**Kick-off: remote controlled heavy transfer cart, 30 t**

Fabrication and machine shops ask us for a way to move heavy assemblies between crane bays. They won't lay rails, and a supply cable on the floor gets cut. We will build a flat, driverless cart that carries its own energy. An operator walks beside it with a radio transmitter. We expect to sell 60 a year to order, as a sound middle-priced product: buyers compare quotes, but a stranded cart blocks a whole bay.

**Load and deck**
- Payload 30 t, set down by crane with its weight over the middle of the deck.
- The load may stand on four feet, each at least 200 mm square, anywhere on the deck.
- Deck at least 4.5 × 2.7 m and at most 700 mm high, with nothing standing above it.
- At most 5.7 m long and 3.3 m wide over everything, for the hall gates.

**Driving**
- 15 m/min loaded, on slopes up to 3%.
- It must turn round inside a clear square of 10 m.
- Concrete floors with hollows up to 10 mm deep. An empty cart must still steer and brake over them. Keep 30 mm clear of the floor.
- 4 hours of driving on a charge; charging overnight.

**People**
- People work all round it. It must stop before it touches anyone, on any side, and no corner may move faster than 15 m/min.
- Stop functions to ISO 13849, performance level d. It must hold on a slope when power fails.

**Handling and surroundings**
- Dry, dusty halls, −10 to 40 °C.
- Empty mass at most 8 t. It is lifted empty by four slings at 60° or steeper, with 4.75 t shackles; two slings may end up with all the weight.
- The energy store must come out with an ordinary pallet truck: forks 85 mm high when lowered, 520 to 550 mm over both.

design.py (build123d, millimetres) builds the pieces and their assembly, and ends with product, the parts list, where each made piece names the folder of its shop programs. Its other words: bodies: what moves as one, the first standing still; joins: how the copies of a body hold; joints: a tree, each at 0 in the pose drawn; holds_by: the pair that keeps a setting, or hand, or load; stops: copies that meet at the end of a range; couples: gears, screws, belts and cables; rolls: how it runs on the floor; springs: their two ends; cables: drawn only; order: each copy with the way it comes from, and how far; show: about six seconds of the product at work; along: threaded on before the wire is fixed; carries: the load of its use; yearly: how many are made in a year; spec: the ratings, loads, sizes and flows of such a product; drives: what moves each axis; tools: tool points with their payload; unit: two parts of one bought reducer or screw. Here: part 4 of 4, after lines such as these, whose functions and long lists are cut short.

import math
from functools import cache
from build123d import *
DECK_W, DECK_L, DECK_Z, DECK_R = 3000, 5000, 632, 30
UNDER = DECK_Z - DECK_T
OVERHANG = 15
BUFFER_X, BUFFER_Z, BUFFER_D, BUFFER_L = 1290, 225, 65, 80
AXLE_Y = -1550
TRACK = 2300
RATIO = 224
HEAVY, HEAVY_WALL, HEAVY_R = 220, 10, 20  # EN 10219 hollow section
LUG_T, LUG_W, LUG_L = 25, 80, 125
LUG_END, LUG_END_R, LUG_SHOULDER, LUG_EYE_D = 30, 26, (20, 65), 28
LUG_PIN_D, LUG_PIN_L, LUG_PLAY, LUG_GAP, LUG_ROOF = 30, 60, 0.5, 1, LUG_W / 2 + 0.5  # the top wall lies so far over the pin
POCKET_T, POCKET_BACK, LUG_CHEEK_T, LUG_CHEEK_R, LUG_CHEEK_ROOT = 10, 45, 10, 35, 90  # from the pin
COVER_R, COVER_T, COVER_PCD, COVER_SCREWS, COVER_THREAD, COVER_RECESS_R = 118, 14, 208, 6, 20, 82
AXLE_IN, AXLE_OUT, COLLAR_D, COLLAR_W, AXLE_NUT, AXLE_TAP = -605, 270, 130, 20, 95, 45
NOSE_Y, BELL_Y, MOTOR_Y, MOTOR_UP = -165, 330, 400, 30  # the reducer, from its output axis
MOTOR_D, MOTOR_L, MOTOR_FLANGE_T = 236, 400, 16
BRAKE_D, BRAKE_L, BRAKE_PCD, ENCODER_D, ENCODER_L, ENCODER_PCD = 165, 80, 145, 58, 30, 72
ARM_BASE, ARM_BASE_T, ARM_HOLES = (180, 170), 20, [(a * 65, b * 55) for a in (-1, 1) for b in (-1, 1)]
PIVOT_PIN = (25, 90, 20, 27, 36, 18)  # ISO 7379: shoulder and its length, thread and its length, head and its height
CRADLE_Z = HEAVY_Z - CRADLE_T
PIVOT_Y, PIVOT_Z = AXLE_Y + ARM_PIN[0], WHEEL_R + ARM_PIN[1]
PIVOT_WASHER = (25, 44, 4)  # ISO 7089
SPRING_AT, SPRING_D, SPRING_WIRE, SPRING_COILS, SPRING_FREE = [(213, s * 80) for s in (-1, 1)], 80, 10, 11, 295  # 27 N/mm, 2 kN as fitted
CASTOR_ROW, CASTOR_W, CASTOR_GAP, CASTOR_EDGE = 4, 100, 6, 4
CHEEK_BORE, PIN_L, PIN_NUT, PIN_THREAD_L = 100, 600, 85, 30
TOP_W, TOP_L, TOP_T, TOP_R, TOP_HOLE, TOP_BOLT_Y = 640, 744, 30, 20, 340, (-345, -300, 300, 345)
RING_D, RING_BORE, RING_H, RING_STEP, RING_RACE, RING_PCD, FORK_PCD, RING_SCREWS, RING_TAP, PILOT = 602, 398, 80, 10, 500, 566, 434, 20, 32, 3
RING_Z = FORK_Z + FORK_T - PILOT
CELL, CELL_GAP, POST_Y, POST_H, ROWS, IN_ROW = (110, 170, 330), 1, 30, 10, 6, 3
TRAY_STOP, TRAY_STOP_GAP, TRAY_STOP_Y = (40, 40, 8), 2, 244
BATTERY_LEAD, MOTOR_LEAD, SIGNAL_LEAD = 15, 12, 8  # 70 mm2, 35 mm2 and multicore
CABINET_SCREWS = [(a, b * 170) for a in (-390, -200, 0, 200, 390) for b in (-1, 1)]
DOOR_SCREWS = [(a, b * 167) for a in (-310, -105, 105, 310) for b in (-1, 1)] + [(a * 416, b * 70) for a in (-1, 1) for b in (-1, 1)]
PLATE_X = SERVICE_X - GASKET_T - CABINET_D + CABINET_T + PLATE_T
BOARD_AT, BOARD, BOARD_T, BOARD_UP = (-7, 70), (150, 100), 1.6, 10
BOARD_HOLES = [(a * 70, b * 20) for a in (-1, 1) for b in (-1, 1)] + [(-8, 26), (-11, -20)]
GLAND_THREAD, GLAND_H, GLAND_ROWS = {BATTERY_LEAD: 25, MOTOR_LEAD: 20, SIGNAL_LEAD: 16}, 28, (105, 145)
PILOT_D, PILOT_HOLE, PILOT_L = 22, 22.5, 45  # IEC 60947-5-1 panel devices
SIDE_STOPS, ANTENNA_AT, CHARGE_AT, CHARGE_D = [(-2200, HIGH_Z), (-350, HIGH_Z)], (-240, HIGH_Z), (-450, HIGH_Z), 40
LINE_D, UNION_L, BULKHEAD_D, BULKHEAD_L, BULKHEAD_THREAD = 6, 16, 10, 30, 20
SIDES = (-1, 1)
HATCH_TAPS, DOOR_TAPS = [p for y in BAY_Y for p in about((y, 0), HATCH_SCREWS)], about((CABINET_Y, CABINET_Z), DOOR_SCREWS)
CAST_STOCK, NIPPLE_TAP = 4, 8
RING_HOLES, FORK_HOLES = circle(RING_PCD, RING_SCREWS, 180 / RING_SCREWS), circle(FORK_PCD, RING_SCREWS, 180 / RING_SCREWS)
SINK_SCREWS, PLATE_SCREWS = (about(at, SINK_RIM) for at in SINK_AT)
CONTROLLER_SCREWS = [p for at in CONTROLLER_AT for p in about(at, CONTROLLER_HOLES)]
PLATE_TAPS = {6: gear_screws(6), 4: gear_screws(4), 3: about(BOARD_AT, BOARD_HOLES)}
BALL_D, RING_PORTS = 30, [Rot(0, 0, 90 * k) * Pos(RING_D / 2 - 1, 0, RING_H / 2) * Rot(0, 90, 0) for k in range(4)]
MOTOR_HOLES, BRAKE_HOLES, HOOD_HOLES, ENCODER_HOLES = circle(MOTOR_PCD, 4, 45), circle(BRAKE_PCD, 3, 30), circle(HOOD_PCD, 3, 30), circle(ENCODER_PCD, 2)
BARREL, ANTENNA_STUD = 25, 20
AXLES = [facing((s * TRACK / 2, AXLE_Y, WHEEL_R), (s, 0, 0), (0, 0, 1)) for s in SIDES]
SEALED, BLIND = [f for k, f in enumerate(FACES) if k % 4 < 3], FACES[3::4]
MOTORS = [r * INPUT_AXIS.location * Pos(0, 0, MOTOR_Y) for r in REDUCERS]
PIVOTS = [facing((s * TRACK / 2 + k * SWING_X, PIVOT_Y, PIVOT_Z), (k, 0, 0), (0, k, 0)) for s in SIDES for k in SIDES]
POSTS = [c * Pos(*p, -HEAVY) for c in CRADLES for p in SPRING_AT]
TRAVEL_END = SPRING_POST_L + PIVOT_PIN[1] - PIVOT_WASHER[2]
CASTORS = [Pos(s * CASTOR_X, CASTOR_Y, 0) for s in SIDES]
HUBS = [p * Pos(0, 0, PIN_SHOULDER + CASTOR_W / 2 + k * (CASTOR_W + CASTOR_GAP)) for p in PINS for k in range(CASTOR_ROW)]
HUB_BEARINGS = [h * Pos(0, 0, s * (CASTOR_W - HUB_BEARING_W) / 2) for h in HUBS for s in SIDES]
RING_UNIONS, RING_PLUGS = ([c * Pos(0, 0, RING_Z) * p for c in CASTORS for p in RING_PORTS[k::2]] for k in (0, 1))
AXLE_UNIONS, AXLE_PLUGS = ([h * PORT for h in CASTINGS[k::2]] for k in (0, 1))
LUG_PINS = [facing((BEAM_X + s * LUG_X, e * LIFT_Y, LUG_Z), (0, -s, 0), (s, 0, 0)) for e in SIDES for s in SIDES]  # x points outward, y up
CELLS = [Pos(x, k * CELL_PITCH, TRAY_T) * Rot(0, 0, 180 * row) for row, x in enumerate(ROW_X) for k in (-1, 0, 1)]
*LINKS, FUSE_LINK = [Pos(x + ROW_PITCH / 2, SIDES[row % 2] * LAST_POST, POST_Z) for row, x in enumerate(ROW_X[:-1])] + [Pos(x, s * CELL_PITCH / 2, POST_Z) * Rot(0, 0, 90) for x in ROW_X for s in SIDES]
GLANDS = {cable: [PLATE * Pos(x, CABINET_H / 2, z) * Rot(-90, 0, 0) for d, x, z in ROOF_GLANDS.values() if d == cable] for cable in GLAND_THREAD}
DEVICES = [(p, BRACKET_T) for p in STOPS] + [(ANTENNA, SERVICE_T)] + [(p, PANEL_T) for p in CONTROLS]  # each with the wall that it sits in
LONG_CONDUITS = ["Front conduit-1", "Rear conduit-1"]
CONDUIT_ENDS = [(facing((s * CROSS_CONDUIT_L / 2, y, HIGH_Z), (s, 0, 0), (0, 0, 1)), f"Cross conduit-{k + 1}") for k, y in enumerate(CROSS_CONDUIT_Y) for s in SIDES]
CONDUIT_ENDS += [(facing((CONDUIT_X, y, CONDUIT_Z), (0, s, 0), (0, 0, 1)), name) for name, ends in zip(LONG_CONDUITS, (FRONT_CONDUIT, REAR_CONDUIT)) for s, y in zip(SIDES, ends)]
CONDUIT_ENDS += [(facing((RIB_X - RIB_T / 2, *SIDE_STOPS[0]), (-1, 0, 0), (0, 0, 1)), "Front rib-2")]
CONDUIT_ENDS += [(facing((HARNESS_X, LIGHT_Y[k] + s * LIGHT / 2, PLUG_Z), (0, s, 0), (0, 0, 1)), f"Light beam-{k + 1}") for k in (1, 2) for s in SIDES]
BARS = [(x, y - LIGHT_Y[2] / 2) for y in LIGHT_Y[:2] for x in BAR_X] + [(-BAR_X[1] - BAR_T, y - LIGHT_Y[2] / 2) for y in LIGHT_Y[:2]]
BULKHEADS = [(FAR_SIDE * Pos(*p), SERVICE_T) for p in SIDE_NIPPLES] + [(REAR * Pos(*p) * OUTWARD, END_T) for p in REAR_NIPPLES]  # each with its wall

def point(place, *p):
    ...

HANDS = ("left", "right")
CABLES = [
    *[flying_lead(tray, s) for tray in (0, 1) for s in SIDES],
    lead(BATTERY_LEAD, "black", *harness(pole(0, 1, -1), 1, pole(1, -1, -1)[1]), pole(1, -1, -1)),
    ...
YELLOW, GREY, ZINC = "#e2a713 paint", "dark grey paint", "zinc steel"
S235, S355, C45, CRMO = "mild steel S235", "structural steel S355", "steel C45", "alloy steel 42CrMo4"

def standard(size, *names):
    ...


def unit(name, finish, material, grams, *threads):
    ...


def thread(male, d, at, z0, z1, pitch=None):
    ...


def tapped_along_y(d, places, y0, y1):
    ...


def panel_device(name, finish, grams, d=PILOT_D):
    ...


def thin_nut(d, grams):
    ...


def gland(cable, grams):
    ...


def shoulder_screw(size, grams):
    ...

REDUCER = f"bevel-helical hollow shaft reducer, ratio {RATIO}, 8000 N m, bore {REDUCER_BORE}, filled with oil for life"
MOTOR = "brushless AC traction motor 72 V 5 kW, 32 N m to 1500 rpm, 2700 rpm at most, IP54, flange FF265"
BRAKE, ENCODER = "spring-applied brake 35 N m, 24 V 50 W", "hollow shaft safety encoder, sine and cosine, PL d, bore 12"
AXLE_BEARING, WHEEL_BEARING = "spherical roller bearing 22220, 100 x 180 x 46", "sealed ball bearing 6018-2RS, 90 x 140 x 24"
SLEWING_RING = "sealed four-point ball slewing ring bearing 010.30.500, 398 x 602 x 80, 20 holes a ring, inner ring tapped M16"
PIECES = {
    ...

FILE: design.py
    **standard("ISO4017 M10x35", "Keeper bolt"),
    **standard("ISO4017 M10x30", "Cover bolt"),
    **standard("ISO4017 M8x16", "Tray bolt"),
    **standard("ISO7380 M6x25", "Strap screw"),
    **standard("ISO7380 M6x12", "Door screw"),
    **standard("ISO7380 M6x10", "Hatch screw", "Panel screw"),
    **standard("ISO7045 M3x6", "Board screw"),
    **standard("ISO4026 M6x6", "Port plug"),
    **standard("ISO7040 M16", "Buffer nut"),
    **standard("ISO7040 M20", "Clevis nut", "Pivot nut"),
    **standard("ISO4035 M10x1", "Bulkhead nut"),
    **standard("ISO7089 M24", "Pivot washer", "Travel washer"),
    "Tray washer": unit("thick washer DIN 7349 M8, 8.4 x 21 x 4", ZINC, "steel", 9),
    "Clevis bolt": shoulder_screw(PIVOT_PIN, 540),
    "Pivot bolt": shoulder_screw(PIVOT_PIN, 540),
    "Travel screw": shoulder_screw(PIVOT_PIN, 540),
    "Swing bush": unit("graphite-plugged bronze bush ISO 4379, 25 x 32 x 40", "brass", "phosphor bronze", 105),
    "Buffer": unit("polyurethane buffer JHQ-A-1, 65 x 80, stud M16", "#c3121c plastic", "polyurethane", 350, thread(True, 16, (0, 0), 0, -35)),
    "Wheel key": unit("parallel key DIN 6885 A 28x16x160", "steel", C45, 540),
    "Reducer key": unit("parallel key DIN 6885 A 25x14x250", "steel", C45, 670),
    "Axle lock nut": unit("self-locking slotted nut M95x2, 125 x 17", "blackened steel", "steel", 650, thread(False, AXLE_NUT, (0, 0), 0, 17, 2)),
    "Pin lock nut": unit("self-locking slotted nut M85x2, 110 x 16", "blackened steel", "steel", 450, thread(False, PIN_NUT, (0, 0), 0, 16, 2)),
    "Axle bearing inner ring": unit(AXLE_BEARING, "steel", "bearing steel 100Cr6", 3000),
    "Axle bearing outer ring": unit(AXLE_BEARING, "steel", "bearing steel 100Cr6", 1900),
    "Wheel bearing inner ring": unit(WHEEL_BEARING, "steel", "bearing steel 100Cr6", 650),
    "Wheel bearing outer ring": unit(WHEEL_BEARING, "steel", "bearing steel 100Cr6", 520),
    "Axle seal": unit("radial shaft seal DIN 3760 115x140x12", "black rubber", "rubber NBR", 90),
    "Axle grease nipple": unit("grease nipple DIN 71412 A M6", ZINC, "steel", 3, thread(True, 6, (0, 0), 0, -5.5)),
    "Bulkhead grease nipple": unit("bulkhead grease nipple DIN 71412 A, M10x1, for a 6 mm line", ZINC, "steel", 25, thread(True, BULKHEAD_D, (0, 0), 0, -BULKHEAD_THREAD, 1)),
    "Axle line union": unit("straight union M6 for a 6 mm grease line", ZINC, "steel", 12, thread(True, 6, (0, 0), 0, -5.5)),
    "Ring line union": unit("straight union M10x1 for a 6 mm grease line", ZINC, "steel", 14, thread(True, 10, (0, 0), 0, -5.5, 1)),
    "Ring plug": unit("screw plug DIN 906 M10x1", ZINC, "steel", 3, thread(True, 10, (0, 0), 0, -6, 1)),
    "Slewing ring outer": unit(SLEWING_RING, "blackened steel", CRMO, 44000,
                               *[{"male": False, "d": 10, "pitch": 1, "from": point(p, 0, 0, 0), "to": point(p, 0, 0, -NIPPLE_TAP)} for p in RING_PORTS]),
    "Slewing ring inner": unit(SLEWING_RING, "blackened steel", CRMO, 41000, *[thread(False, 16, p, 0, RING_TAP) for p in FORK_HOLES]),
    "Torque bush": unit("bonded rubber and steel bush 25 x 70 x 62", "black rubber", "steel", 750),
    "Reducer case": unit(REDUCER, "#2f5f9e paint", "cast iron", 160000, *tapped_along_y(16, ARM_HOLES, NOSE_Y, NOSE_Y + 29), *tapped_along_y(12, MOTOR_HOLES, MOTOR_Y, MOTOR_Y - 20)),
    "Reducer output": unit(REDUCER, "steel", "case-hardening steel 16MnCr5", 50000),
    "Reducer input": unit(REDUCER, "steel", "case-hardening steel 16MnCr5", 5000),
    "Motor stator": unit(MOTOR, "#2f5f9e paint", "steel", 55000, *[thread(False, d, p, MOTOR_L, MOTOR_L - 3 * d) for d, places in ((8, BRAKE_HOLES), (6, HOOD_HOLES)) for p in places]),
    "Motor rotor": unit(MOTOR, "steel", "steel", 30000),
    "Brake body": unit(BRAKE, ZINC, "steel", 7500, *[thread(False, 4, p, BRAKE_L, BRAKE_L - 14) for p in ENCODER_HOLES]),
    "Brake disc": unit(BRAKE, "dark grey plastic", "steel", 800),
    "Encoder body": unit(ENCODER, "black plastic", "PBT-GF30", 120),
    "Encoder wheel": unit(ENCODER, "steel", "steel", 50),
    "Brake hood": unit("brake hood of the traction unit, 185 x 130", "#2f5f9e paint", "aluminium", 1100),
    "Battery cell": unit("sealed lead-acid traction battery cell 2 V 250 Ah", "grey plastic", "PP", 15500, *[thread(False, 8, (0, s * POST_Y), CELL[2] + POST_H, CELL[2] + POST_H - 17) for s in SIDES]),
    "Strap pad": unit("self-adhesive EPDM foam strip 15 x 9", "black rubber", "foam", 13),
    "Wall pad": unit("self-adhesive EPDM foam strip 40 x 6", "black rubber", "foam", 23),
    "End pad": unit("self-adhesive EPDM foam strip 40 x 6", "black rubber", "foam", 17),
    "Conduit bush": unit("push-in end bush for 42.4 conduit", "black plastic", "PA6", 6),
    "Cell link": unit("fully insulated flexible cell connector 70 mm2, M8, 111 between centres", "black rubber", "copper", 130),
    "Main fuse": unit("fuse 315 A 150 V DC in an insulated cell connector, M8, 111 between centres", "red plastic", "copper", 220),
    "Cable lug": unit("fully insulated end terminal 70 mm2, M8", "black rubber", "copper", 60),
    "Terminal bolt": unit("insulated pole bolt M8x16 with captive spring washer and locking patch", "black plastic", "stainless steel 304", 14, thread(True, 8, (0, 0), 0, -16)),
    "Battery plug": unit("keyed two-pole battery connector 350 A, mated pair", "red plastic", "PC", 750),
    "Motor controller": unit("AC motor controller 72 V 250 A, reversing, with encoder input, cooled through its base", "black paint", "aluminium", 2700),
    "Main contactor": unit("DC contactor 96 V 400 A with mirror contact, coil 24 V", "black plastic", "PBT-GF30", 1700),
    "Precharge resistor": unit("wire-wound resistor 22 ohm 50 W in an aluminium housing", "aluminium", "aluminium", 80),
    "Isolator switch": unit("battery isolator switch 96 V 400 A with extension shaft", "red plastic", "PBT-GF30", 900),
    "Isolator handle": panel_device("door-coupling handle for the isolator, lockable, IP65", "red plastic", 120, CHARGE_D),
    "Charger fuse": unit("fuse 40 A 150 V DC in its holder", "black plastic", "PBT-GF30", 70),
    "Control fuse": unit("fuse 10 A 150 V DC in its holder", "black plastic", "PBT-GF30", 70),
    "Safety controller": unit("two-channel safety controller 24 V, 20 inputs, 2 relay outputs, 6 semiconductor outputs for the scanners' fields and the PLC, motion monitor for two encoders, monitored reset and feedback loop, PL e", "yellow plastic", "PC", 600),
    "Converter": unit("isolated DC-DC converter 72 V to 24 V 10 A, fused", "aluminium", "aluminium", 600),
    "PLC": unit("PLC 24 V, 14 inputs, 10 outputs, 2 analogue outputs, RS485", "grey plastic", "PC-ABS", 400),
    "Radio receiver": unit("radio remote control receiver 433 MHz 24 V with two stop relays and outside antenna", "yellow plastic", "PA6-GF30", 350),
    "Board spacer": unit("hexagon spacer M3x10, male and female", "brass", "brass C360", 2, thread(True, 3, (0, 0), 0, -6), thread(False, 3, (0, 0), BOARD_UP, BOARD_UP - 7)),
    "Battery gland": gland(BATTERY_LEAD, 20),
    "Motor gland": gland(MOTOR_LEAD, 12),
    "Cable gland": gland(SIGNAL_LEAD, 8),
    "Battery gland nut": thin_nut(GLAND_THREAD[BATTERY_LEAD], 12),
    "Motor gland nut": thin_nut(GLAND_THREAD[MOTOR_LEAD], 9),
    "Gland nut": thin_nut(GLAND_THREAD[SIGNAL_LEAD], 7),
    "Device nut": thin_nut(PILOT_D, 10),
    "Socket nut": thin_nut(CHARGE_D, 25),
    "Emergency stop button": panel_device("emergency stop button 22 mm, latching, two normally closed contacts, 24 V", "red plastic", 70),
    "Antenna": unit("outside puck antenna 433 MHz, 80 x 14", "black plastic", "ASA", 70, thread(True, PILOT_D, (0, 0), 0, -ANTENNA_STUD, 1.5)),
    "Beacon": panel_device("flashing LED beacon with 85 dB sounder 24 V 3 W, 22 mm mount", "orange plastic", 150),
    "Key switch": panel_device("key switch 22 mm 24 V", "chrome", 70),
    "Mode switch": panel_device("selector switch 22 mm 24 V, radio or pendant", "black plastic", 45),
    "Voltmeter": panel_device("panel voltmeter 22 mm, 100 V", "black plastic", 25),
    "Reset button": panel_device("push button 22 mm 24 V", "blue plastic", 40),
    "Pendant socket": panel_device("capped panel socket 22 mm, 12 poles", "chrome", 50),
    "Tow socket": panel_device("capped panel socket 22 mm, 2 poles, 24 V 10 A", "chrome", 50),
    "Charging socket": panel_device("capped charging socket 150 V 50 A with pilot contact", "black plastic", 160, CHARGE_D),
    "Obstacle sensor": unit("safety laser scanner 24 V 6 W, 275 degrees, switched protective fields to 5 m, two safety outputs, PL d, IP65", "yellow paint", "aluminium", 800),
    "Junction box": unit("junction box IP65 with terminals and glands, 420 x 80 x 100", "light grey plastic", "PC", 1000),
}


def every(name, count, k=0):
    """The k-th run of so many copies."""
    return [f"{name}-{k * count + n}" for n in range(1, count + 1)]


def set_of(k, **counts):
    """The k-th run of each of these pieces."""
    return [copy for name, count in counts.items() for copy in every(name.replace("_", " "), count, k)]


def pairs(join, these, those):
    """Each of these with its share of those."""
    return [[a, b, join] for k, a in enumerate(these) for b in those[k * len(those) // len(these):(k + 1) * len(those) // len(these)]]


def crossing(these, those):
    return [[a, b, "weld"] for a in these for b in those]


HEAVIES, LIGHTS, WEBS = every("Heavy beam", 4), every("Light beam", 3), every("Girder web", 4)
SKIRTS, ENDS = ["Side skirt-1", "Service skirt-1"], ["Front plate-1", "Rear plate-1"]
JOINS = [  # MAG fillets, but the skirts are butt welded to the end plates and ground flush, and the cabinet is TIG welded
    *crossing(["Deck-1"], HEAVIES + LIGHTS + WEBS + SKIRTS + ENDS + every("Castor seat", 4) + every("Pedestal", 4)),
    *crossing(WEBS, HEAVIES + LIGHTS + ENDS),
    *crossing(SKIRTS, HEAVIES + LIGHTS + ENDS),
    *pairs("weld", every("Girder flange", 2), WEBS),
    *pairs("weld", WEBS[1:3], every("Diaphragm", 6)),
    *pairs("weld", HEAVIES[1:3], every("Pocket plate", 4)),
    *pairs("weld", HEAVIES[1:3], every("Lug cheek", 8)),
    *pairs("weld", every("Pocket plate", 4), every("Lug cheek", 8)),
    *pairs("weld", every("Lug pin", 4), every("Lug cheek", 8)),
    *crossing(HEAVIES[:2], every("Pedestal", 4)),
    *crossing(["Lintel-1"], [SKIRTS[1]] + LIGHTS + HEAVIES[1:3]),
    *crossing(HEAVIES[2:], every("Castor seat", 4)),
    *crossing(HEAVIES[:1], every("Clevis plate", 4) + every("Pivot plate", 8)),
    *crossing(["Girder flange-2"], ["Rail hanger-1"]),
    *crossing(every("Tray rail", 4), ["Rail hanger-1", SKIRTS[1]]),
    *pairs("weld", every("Tray rail", 4), every("Tray stop", 8)),
    *crossing(every("Front rib", 2), ["Deck-1", ENDS[0], HEAVIES[0]]),
    *crossing(every("Rear rib", 2), ["Deck-1", ENDS[1], HEAVIES[3]]),
    *crossing(every("Vent doubler", 2), ["Deck-1", SKIRTS[1]]),
    *crossing(["Stop doubler-1"], ["Deck-1", SKIRTS[0]]),
    *crossing(every("Stop bracket", 6) + every("Cable bar", len(BARS)) + every("Spring post", 4) + every("Plug pad", 2), ["Deck-1"]),
    *crossing(WEBS[1:3], every("Cross conduit", 4)),
    *crossing(WEBS[3:], LONG_CONDUITS),
    *pairs("weld", SKIRTS[::-1], every("Sensor bracket", 2)),
    *pairs("weld", every("Wheel cradle", 2), every("Swing lug", 4)),
    *pairs("weld", every("Arm base", 2), every("Torque arm", 2)),
    *pairs("weld", every("Fork plate", 2), every("Fork cheek", 4)),
    *pairs("weld", every("Fork plate", 2), every("Fork web", 2)),
    *pairs("weld", every("Fork web", 2), every("Fork cheek", 4)),
    *pairs("weld", every("Battery tray", 2), every("Tray end", 4)),
    *pairs("weld", every("Battery tray", 2), every("Tray skid", 4)),
    *crossing(["Cabinet-1"], every("Cabinet side", 2)),
    *[[tube, f"Conduit bush-{k + 1}", "press"] for k, (_, tube) in enumerate(CONDUIT_ENDS)],  # they grip by moulded ribs
    *pairs("glue", every("Cell strap", 6), every("Strap pad", 6)),
    *pairs("glue", every("Battery tray", 2), every("Wall pad", 4)),
    *pairs("glue", every("Tray end", 4), every("End pad", 4)),
    *pairs("overmould", every("Drive tread", 2), every("Drive wheel core", 2)),
    *pairs("overmould", every("Castor tread", len(HUBS)), every("Castor wheel core", len(HUBS))),
    *pairs("press", every("Axle", 2), every("Axle bearing inner ring", 4)),
    *pairs("press", every("Axle", 2), every("Drive wheel core", 2)),
    *pairs("press", every("Axle", 2), every("Wheel key", 2)),
    *pairs("press", every("Axle", 2), every("Reducer key", 2)),
    *pairs("press", every("Seal cover", 6), every("Axle seal", 6)),
    *pairs("press", every("Swing lug", 4), every("Swing bush", 4)),
    *pairs("press", every("Torque arm", 2), every("Torque bush", 2)),
    *pairs("press", every("Castor wheel core", len(HUBS)), every("Wheel bearing outer ring", len(HUB_BEARINGS))),
    *pairs("press", every("Motor rotor", 2), every("Brake disc", 2)),  # the hub is keyed and pressed on, and the disc slides on its teeth
    *pairs("press", every("Motor rotor", 2), every("Encoder wheel", 2)),  # held by the encoder's own clamp ring
]

CASTOR_WHEELS = [f"{hand} castor wheel {n + 1}" for hand in HANDS for n in range(CASTOR_ROW)]
LIFTING_LUGS = [f"{end} {hand} lug" for end in ("front", "rear") for hand in HANDS]
BODIES = {
    "frame": ["Deck-1"],
    **{f"{hand} cradle": set_of(k, Wheel_cradle=1, Swing_lug=2, Swing_bush=2, Bearing_housing=2, Axle_bearing_outer_ring=2, Seal_cover=3, Axle_seal=3, Blind_cover=1, Cover_bolt=4 * COVER_SCREWS, Foot_screw=8,
                                Axle_grease_nipple=1, Axle_line_union=1, Port_plug=1, Reducer_case=1, Arm_base=1, Torque_arm=1, Arm_bolt=4, Torque_bush=1, Motor_stator=1, Motor_screw=4, Brake_body=1, Brake_screw=3,
                                Encoder_body=1, Encoder_screw=2, Brake_hood=1, Hood_screw=3) for k, hand in enumerate(HANDS)},
    **{f"{hand} wheel": set_of(k, Axle=1, Drive_wheel_core=1, Drive_tread=1, Wheel_key=1, Reducer_key=1, Wheel_sleeve=1, Reducer_sleeve=1, Axle_lock_nut=1, End_washer=1, Axle_end_bolt=1,
                               Axle_bearing_inner_ring=2, Reducer_output=1) for k, hand in enumerate(HANDS)},
    **{f"{hand} rotor": set_of(k, Motor_rotor=1, Reducer_input=1, Brake_disc=1, Encoder_wheel=1) for k, hand in enumerate(HANDS)},
    **{f"{hand} castor": set_of(k, Fork_plate=1, Fork_cheek=2, Fork_web=1, Slewing_ring_inner=1, Fork_screw_with_thread_lock=RING_SCREWS, Castor_pin=1, Keeper=1, Keeper_bolt=2,
                                Middle_sleeve=CASTOR_ROW - 1, End_sleeve=1, Pin_lock_nut=1, Bearing_spacer=CASTOR_ROW, Wheel_bearing_inner_ring=2 * CASTOR_ROW) for k, hand in enumerate(HANDS)},
    **{name: set_of(k, Castor_wheel_core=1, Castor_tread=1, Wheel_bearing_outer_ring=2) for k, name in enumerate(CASTOR_WHEELS)},
    **{name: set_of(k, Lifting_lug=1) for k, name in enumerate(LIFTING_LUGS)},
}

UP, DOWN, LEFT, RIGHT, AHEAD, BEHIND = [0, 0, 1], [0, 0, -1], [-1, 0, 0], [1, 0, 0], [0, -1, 0], [0, 1, 0]


def put(copies, way=None, travel=120):
    return {"put": [copies] if isinstance(copies, str) else copies, **({"from": way, "travel": travel} if way else {})}


def put_by(copies, *path):
    return {"put": copies, "path": list(path)}


def group(name, *steps):
    return {"group": name, "steps": list(steps)}


def axis_of(place, s=1):
    return [round(s * v, 5) for v in Plane(place).z_dir]


def seal_cover(j):
    """Cover j with its seal pressed in, set on its housing and screwed down."""
    return [group(f"seal cover {j + 1}", put(f"Seal cover-{j + 1}"), put(f"Axle seal-{j + 1}", axis_of(SEALED[j], -1), 50)),
            put(f"@seal cover {j + 1}", axis_of(SEALED[j]), 400), put(every("Cover bolt", COVER_SCREWS, j + j // 3), axis_of(SEALED[j]), 60)]


def pivot(j):
    inward = axis_of(PIVOTS[j], -1)
    return [put_by([f"Pivot washer-{2 * j + 1}"], [0, 0, -300]), put_by([f"Pivot bolt-{j + 1}"], axis_of(PIVOTS[j], 125), [0, 0, -300]),
            put(f"Pivot washer-{2 * j + 2}", inward, 35), put(f"Pivot nut-{j + 1}", inward, 35)]


def drive_unit(k):
    n, out, inward, hand = k + 1, axis_of(AXLES[k]), axis_of(AXLES[k], -1), HANDS[k]
    return [
        group(
            f"{hand} drive unit", put(f"Axle-{n}"), put(f"Wheel key-{n}", UP),
            group(f"{hand} drive wheel", put(f"Drive wheel core-{n}"), {"put": [f"Drive tread-{n}"], "in_place": "poured"}),
            put(f"@{hand} drive wheel", out, 450), put(f"Wheel sleeve-{n}", out, 200),
            group(f"{hand} outer housing", put(f"Bearing housing-{2 * n}"), *seal_cover(3 * k + 2),
                  put(set_of(2 * k + 1, Axle_bearing_inner_ring=1, Axle_bearing_outer_ring=1), out), put(f"Port plug-{n}", axis_of(AXLE_PLUGS[k]))),
            put(f"@{hand} outer housing", out, 200), put(f"Axle lock nut-{n}", out), put(f"Blind cover-{n}", out),
            put(every("Cover bolt", COVER_SCREWS, 4 * k + 3) + [f"Axle grease nipple-{n}"], out),
            group(f"{hand} inner housing", put(f"Bearing housing-{2 * n - 1}"), *seal_cover(3 * k + 1),
                  put(set_of(2 * k, Axle_bearing_inner_ring=1, Axle_bearing_outer_ring=1), inward), put(f"Axle line union-{n}", axis_of(AXLE_UNIONS[k]))),
            put(f"@{hand} inner housing", inward, 450), put(f"Reducer sleeve-{n}", inward, 350), *seal_cover(3 * k), put(f"Reducer key-{n}", UP),
            group(f"{hand} gear motor", put(set_of(k, Reducer_case=1, Reducer_output=1, Reducer_input=1)),
                  group(f"{hand} torque arm", put(f"Arm base-{n}"), put(f"Torque arm-{n}", AHEAD), put(f"Torque bush-{n}", RIGHT)),
                  put(f"@{hand} torque arm", AHEAD), put(every("Arm bolt", 4, k), AHEAD),
                  put(set_of(k, Motor_stator=1, Motor_rotor=1), BEHIND), put(every("Motor screw", 4, k), BEHIND, 60),
                  put(set_of(k, Brake_body=1, Brake_disc=1), BEHIND, 150), put(every("Brake screw", 3, k), BEHIND),
                  put(set_of(k, Encoder_body=1, Encoder_wheel=1), BEHIND), put(every("Encoder screw", 2, k), BEHIND),
                  put(f"Brake hood-{n}", BEHIND, 150), put(every("Hood screw", 3, k), BEHIND)),
            put(f"@{hand} gear motor", inward, 400), put(f"End washer-{n}", inward), put(f"Axle end bolt-{n}", inward),
            group(f"{hand} cradle", put(f"Wheel cradle-{n}"), put(every("Swing lug", 2, k), DOWN), put(every("Swing bush", 2, k), RIGHT, 60)),
            put(f"@{hand} cradle", UP, 300), put(every("Foot screw", 8, k), DOWN)),
        put(every("Cradle spring", 2, k), DOWN, 450), put(f"@{hand} drive unit", DOWN, 500), *pivot(2 * k), *pivot(2 * k + 1), put(f"Clevis bolt-{n}", out), put(f"Clevis nut-{n}", inward, 50),
        put(every("Travel washer", 2, k), DOWN, 40), put(every("Travel screw", 2, k), DOWN, 125),
    ]


def lifting_lug(k):
    """Pinned between its cheeks on the bench, then pushed into the beam's end."""
    n, out = k + 1, (LEFT, RIGHT)[k % 2]
    return [group(LIFTING_LUGS[k], put(f"Pocket plate-{n}"), put(every("Lug cheek", 2, k), out), put(f"Lifting lug-{n}", out), put(f"Lug pin-{n}", BEHIND, 80)), put(f"@{LIFTING_LUGS[k]}", out, 250)]


def castor_wheel(j):
    """A wheel with its bearings, stacked on the one before it."""
    first, second = (set_of(2 * j + e, Wheel_bearing_inner_ring=1, Wheel_bearing_outer_ring=1) for e in (0, 1))
    wheel = group(CASTOR_WHEELS[j], put(f"Castor wheel core-{j + 1}"), {"put": [f"Castor tread-{j + 1}"], "in_place": "poured"}, put(first, LEFT), put(f"Bearing spacer-{j + 1}", RIGHT), put(second, RIGHT))
    sleeve = [put(f"Middle sleeve-{j - j // CASTOR_ROW}", RIGHT)] if j % CASTOR_ROW else []
    return [*sleeve, wheel, put(f"@{CASTOR_WHEELS[j]}", RIGHT if sleeve else None)]


def castor(k):
    n, hand = k + 1, HANDS[k]
    return [
        group(
            f"{hand} castor", put(f"Castor top plate-{n}"), put(set_of(k, Slewing_ring_outer=1, Slewing_ring_inner=1), DOWN), put(every("Ring screw", RING_SCREWS, k), DOWN),
            *[put(f"{name}-{j + 1}", axis_of(ports[j]), 50) for name, ports in (("Ring line union", RING_UNIONS), ("Ring plug", RING_PLUGS)) for j in (2 * k, 2 * k + 1)],
            group(f"{hand} fork", put(f"Fork plate-{n}"), put(every("Fork cheek", 2, k), DOWN), put(f"Fork web-{n}", DOWN, 300)),
            put(f"@{hand} fork", DOWN), put(every("Fork screw with thread lock", RING_SCREWS, k), DOWN),
            group(f"{hand} row of wheels", *[step for j in range(CASTOR_ROW) for step in castor_wheel(CASTOR_ROW * k + j)]),
            put(f"@{hand} row of wheels", DOWN, 350), put(f"Castor pin-{n}", LEFT, PIN_L), put(f"End sleeve-{n}", RIGHT), put(f"Pin lock nut-{n}", RIGHT),
            put(f"Keeper-{n}", BEHIND, 200), put(every("Keeper bolt", 2, k), LEFT)),
        put(f"@{hand} castor", DOWN, 600), *[put_by(every("Castor screw", len(TOP_BOLT_Y), 2 * k + j), [0, 0, -100], [130 * s, 0, 0], [0, 0, -500]) for j, s in enumerate(SIDES)],
    ]


def battery(k):
    """The filled tray comes in on a pallet truck, above its stops, and is lowered between them."""
    n = k + 1
    return [
        group(f"battery {n}", put(f"Battery tray-{n}"), put(every("Tray skid", 2, k), DOWN), put(every("Tray end", 2, k), UP), put(set_of(k, Wall_pad=2, End_pad=2), UP, 200), put(every("Battery cell", len(CELLS), k), UP, 400),
              put(every("Strap pad", 3, k), UP), put(every("Cell strap", 3, k), UP), put(every("Strap screw", 6, k), UP),
              put(set_of(k, Cell_link=len(LINKS), Main_fuse=1, Cable_lug=2), UP), put(every("Terminal bolt", 2 * len(CELLS), k), UP)),
        put_by([f"@battery {n}"], [0, 0, TRAY_STOP[2] + 4], [1000, 0, 0]), put(every("Tray washer", 2, k), UP, 40), put(every("Tray bolt", 2, k), UP, 40),
    ]


def glands(row):
    """Those of one row; they come with their cables, once the cabinet is screwed in."""
    names = {BATTERY_LEAD: "Battery gland", MOTOR_LEAD: "Motor gland", SIGNAL_LEAD: "Cable gland"}
    return put_by([f"{names[d]}-{k + 1}" for d, places in GLANDS.items() for k, p in enumerate(places) if abs(p.position.X - PLATE_X - row) < 1], [0, 0, 14], [-290, 0, 0], [0, 0, -600])


GEAR_NAMES = ["Main contactor-1", "Main contactor-2", "Precharge resistor-1", "Isolator switch-1", "Charger fuse-1", "Control fuse-1", "Converter-1", "Safety controller-1", "PLC-1", "Radio receiver-1"]
ORDER = [  # the frame is built on its back, so that most of it comes from below
    put("Deck-1"), put(HEAVIES + LIGHTS, DOWN, 300),
    *[step for k in range(len(LUG_PINS)) for step in lifting_lug(k)],
    put(WEBS[1:3], DOWN, 450), put(every("Diaphragm", 6), DOWN, 450), put([WEBS[0], WEBS[3]], DOWN, 450), put(every("Girder flange", 2), DOWN),
    put(every("Cross conduit", 4), RIGHT, 2200), put(LONG_CONDUITS, RIGHT, 1000),
    put(every("Pedestal", 4) + every("Castor seat", 4) + every("Front rib", 2) + every("Rear rib", 2) + every("Vent doubler", 2) + ["Stop doubler-1"] + every("Stop bracket", 6) + every("Cable bar", len(BARS)) + every("Spring post", 4) + every("Plug pad", 2), DOWN, 450),
    put(every("Pivot plate", 8) + every("Clevis plate", 4) + ["Rail hanger-1", "Lintel-1"], DOWN, 450),
    put(ENDS[0], AHEAD, 150), put(ENDS[1], BEHIND, 150), put(SKIRTS[0], LEFT), put(SKIRTS[1], RIGHT), put(every("Tray rail", 4) + every("Sensor bracket", 2), DOWN), put(every("Tray stop", 8), UP, 100),
    *[put_by([f"Conduit bush-{k + 1}"], axis_of(p, 60), *([[40, 0, 0]] if tube in LONG_CONDUITS else [[0, 0, -100], [0, 150, 0]] if tube in LIGHTS else []), [0, 0, -600]) for k, (p, tube) in enumerate(CONDUIT_ENDS)],
    put(every("Bulkhead grease nipple", 2), RIGHT, 50), put_by(every("Bulkhead nut", 2), [-120, 0, 0], [0, 0, -600]),
    put(every("Bulkhead grease nipple", len(BULKHEADS))[2:], BEHIND, 50), put_by(every("Bulkhead nut", len(BULKHEADS))[2:], [0, -60, 0], [0, 0, -450]),
    *drive_unit(0), *drive_unit(1), *castor(0), *castor(1),
    group(
        "cabinet", put("Cabinet-1"), put("Cabinet side-1", AHEAD), put("Cabinet side-2", BEHIND),
        put("Sink gasket-1", LEFT), put(every("Heat sink", 2), LEFT), put(every("Sink screw", len(SINK_SCREWS)), RIGHT, 300),
        group("control gear", put("Mounting plate-1"), put(GEAR_NAMES + every("Board spacer", len(BOARD_HOLES)), RIGHT),
              put(every("Gear screw", len(PLATE_TAPS[6])) + every("Module screw", len(PLATE_TAPS[4])), RIGHT), put("Stop relay board-1", RIGHT), put(every("Board screw", len(BOARD_HOLES)), RIGHT)),
        put("@control gear", RIGHT, 300), put(every("Plate screw", len(PLATE_SCREWS)), RIGHT, 300),
        put(every("Motor controller", 2), RIGHT, 300), put(every("Controller screw", len(CONTROLLER_SCREWS)), RIGHT, 300), put("Cabinet gasket-1", RIGHT)),

    put_by(["@cabinet"], [-40, 0, 0], [0, 0, -600]), put_by(every("Cabinet screw", len(CABINET_SCREWS)), [-400, 0, 0], [0, 0, -600]), *[glands(row) for row in GLAND_ROWS[::-1]],
    put_by(every("Battery gland nut", len(GLANDS[BATTERY_LEAD])) + every("Motor gland nut", len(GLANDS[MOTOR_LEAD])) + every("Gland nut", len(GLANDS[SIGNAL_LEAD])), [0, 0, -100], [0, -15, 0], [300, 0, 0]),
    put(every("Obstacle sensor", 2), DOWN), put(every("Sensor screw", 4), DOWN), *[put_by(copies, [0, 0, -80], [0, -200, 0], [0, 0, -600]) for copies in (every("Battery plug", 2), every("Plug screw", 4))],
    put("Junction box-1", AHEAD, 40), put_by(every("Junction screw", 2), [0, -130, 0], [0, 0, -450]),
    put(every("Emergency stop button", 2) + ["Antenna-1", "Charging socket-1"], RIGHT), put_by(["Device nut-1"], [-60, 0, 0], [0, 80, 0], [0, 0, -600]), put_by(["Device nut-2", "Device nut-7", "Socket nut-1"], [-400, 0, 0], [0, 0, -600]),
    put("Emergency stop button-6", LEFT), put_by(["Device nut-6"], [60, 0, 0], [0, 0, -600]),
    put(every("Emergency stop button", 2, 1) + every("Buffer", 2, 1), BEHIND), put(every("Device nut", 2, 1) + every("Buffer nut", 2, 1), AHEAD, 60),
    put(every("Buffer", 2) + ["Emergency stop button-5"], AHEAD), put(every("Buffer nut", 2) + ["Device nut-5"], BEHIND, 60),
    group("control panel", put("Control panel-1"), put(["Key switch-1", "Mode switch-1", "Voltmeter-1", "Reset button-1", "Pendant socket-1", "Tow socket-1", "Beacon-1"], BEHIND), put(every("Device nut", len(DEVICES))[7:], AHEAD, 60)),
    put("@control panel", BEHIND), put(every("Panel screw", 4), BEHIND),
    *battery(0), *battery(1),
    group("door", put("Cabinet door-1"), put("Isolator handle-1", RIGHT), put("Socket nut-2", LEFT)), put("Cabinet gasket-2", RIGHT), put("@door", RIGHT), put(every("Battery hatch", 2), RIGHT),
    put(every("Hatch screw", len(HATCH_TAPS)) + every("Door screw", len(DOOR_SCREWS)), RIGHT),
]

# Rated: 32 N m x 224 x 0.85, up to 8.4 m/min. Beyond that the motors run in their weakened field, to 12 rpm at the wheel and 15 m/min, with 3400 N m.
PAYLOAD_KG, WHEEL_TORQUE, WHEEL_PEAK, WHEEL_SPEED = 30000, 6000, 8000, 72
WASHER_EDGE = (AXLE_Y + SPRING_AT[0][0] + PIVOT_WASHER[1] / 2 - PIVOT_Y, UNDER - TRAVEL_END - PIVOT_Z)  # from the cradle's pivot
SWING = round(math.degrees(math.asin((CRADLE_Z - PIVOT_Z) / math.hypot(*WASHER_EDGE)) - math.atan2(*WASHER_EDGE[::-1])), 3)
LUG_IN = round(math.degrees(math.atan2(LUG_W / 2, LUG_SHOULDER[1]) - math.asin(POCKET_BACK / math.hypot(LUG_W / 2, LUG_SHOULDER[1]))), 2)
LUG_OUT = round(2 * math.degrees(math.atan2(LUG_ROOF, LUG_W / 2)), 2)

product = {
    "name": "30 t remote controlled trackless transfer cart",
    "yearly": 60,
    "pieces": PIECES,
    "bodies": BODIES,
    "joins": JOINS,
    "joints": [
        *[{"name": f"{hand} cradle", "type": "hinge", "on": "frame", "moves": f"{hand} cradle", "at": [s * TRACK / 2, PIVOT_Y, PIVOT_Z], "axis": RIGHT, "range": [-SWING, 0]} for hand, s in zip(HANDS, SIDES)],
        *[{"name": f"{hand} wheel", "type": "hinge", "on": f"{hand} cradle", "moves": f"{hand} wheel", "at": point(a, 0, 0, 0), "axis": RIGHT} for hand, a in zip(HANDS, AXLES)],
        *[{"name": f"{hand} rotor", "type": "hinge", "on": f"{hand} cradle", "moves": f"{hand} rotor", "at": point(m, 0, 0, MOTOR_L / 2), "axis": BEHIND} for hand, m in zip(HANDS, MOTORS)],
        *[{"name": f"{hand} swivel", "type": "hinge", "on": "frame", "moves": f"{hand} castor", "at": point(c, 0, 0, RING_Z + RING_H / 2), "axis": UP} for hand, c in zip(HANDS, CASTORS)],
        *[{"name": name, "type": "hinge", "on": f"{HANDS[k // CASTOR_ROW]} castor", "moves": name, "at": point(HUBS[k], 0, 0, 0), "axis": RIGHT} for k, name in enumerate(CASTOR_WHEELS)],
        *[{"name": name, "type": "hinge", "on": "frame", "moves": name, "at": point(p, 0, 0, 0), "axis": axis_of(p), "range": [LUG_IN, LUG_OUT], "holds_by": "hand"} for name, p in zip(LIFTING_LUGS, LUG_PINS)],
    ],
    "stops": [
        *[{"joint": f"{hand} cradle", "at": at, "between": [f"Wheel cradle-{k + 1}", f"{piece}-{2 * k + 1}"]} for k, hand in enumerate(HANDS) for at, piece in ((0, "Pedestal"), (-SWING, "Travel washer"))],
        *[{"joint": name, "at": at, "between": [f"Lifting lug-{k + 1}", stop]} for k, name in enumerate(LIFTING_LUGS) for at, stop in ((LUG_IN, f"Pocket plate-{k + 1}"), (LUG_OUT, HEAVIES[1 + k // 2]))],
    ],
    "springs": [{"copy": f"Cradle spring-{k + 1}", "from": ["frame", point(p, 0, 0, 0)], "to": [f"{HANDS[k // 2]} cradle", point(p, 0, 0, HEAVY)]} for k, p in enumerate(POSTS)],
    "couples": [{"follows": f"{hand} rotor", "drive": f"{hand} wheel", "ratio": RATIO, "between": set_of(k, Reducer_input=1, Reducer_output=1), "unit": True} for k, hand in enumerate(HANDS)],
    "drives": [{"joint": f"{hand} wheel", "by": set_of(k, Motor_stator=1, Motor_rotor=1), "rated": WHEEL_TORQUE, "peak": WHEEL_PEAK, "speed": WHEEL_SPEED, "brake": True} for k, hand in enumerate(HANDS)],
    "rolls": {"along": AHEAD, "wheels": [[f"{hand} wheel", f"Drive tread-{k + 1}"] for k, hand in enumerate(HANDS)] + [[name, f"Castor tread-{k + 1}"] for k, name in enumerate(CASTOR_WHEELS)]},
    "tools": [{"on": "Deck-1", "at": [0, 0, DECK_Z], "payload_kg": PAYLOAD_KG}],
    "carries": [{"on": ["Deck-1"], "newtons": round(PAYLOAD_KG * 9.81)}],
    "cables": CABLES,
    "order": ORDER,
    "show": [
        {"move": {"roll": 1500}, "seconds": 2},
        {"move": {"roll": 900, "left swivel": 180, "right swivel": 180}, "seconds": 1.5},
        {"move": {"roll": 0}, "seconds": 1.5},
        {"move": {"roll": 600, "left swivel": 360, "right swivel": 360}, "seconds": 1.5},
    ],
    "spec": {
        "size": [DECK_W, DECK_L + 2 * (BUFFER_L - OVERHANG), DECK_Z],
        "grams": 7500000,
        "volts": 72, "watts": 10000, "run_hours": 4, "celsius": [-10, 40],
    },
}
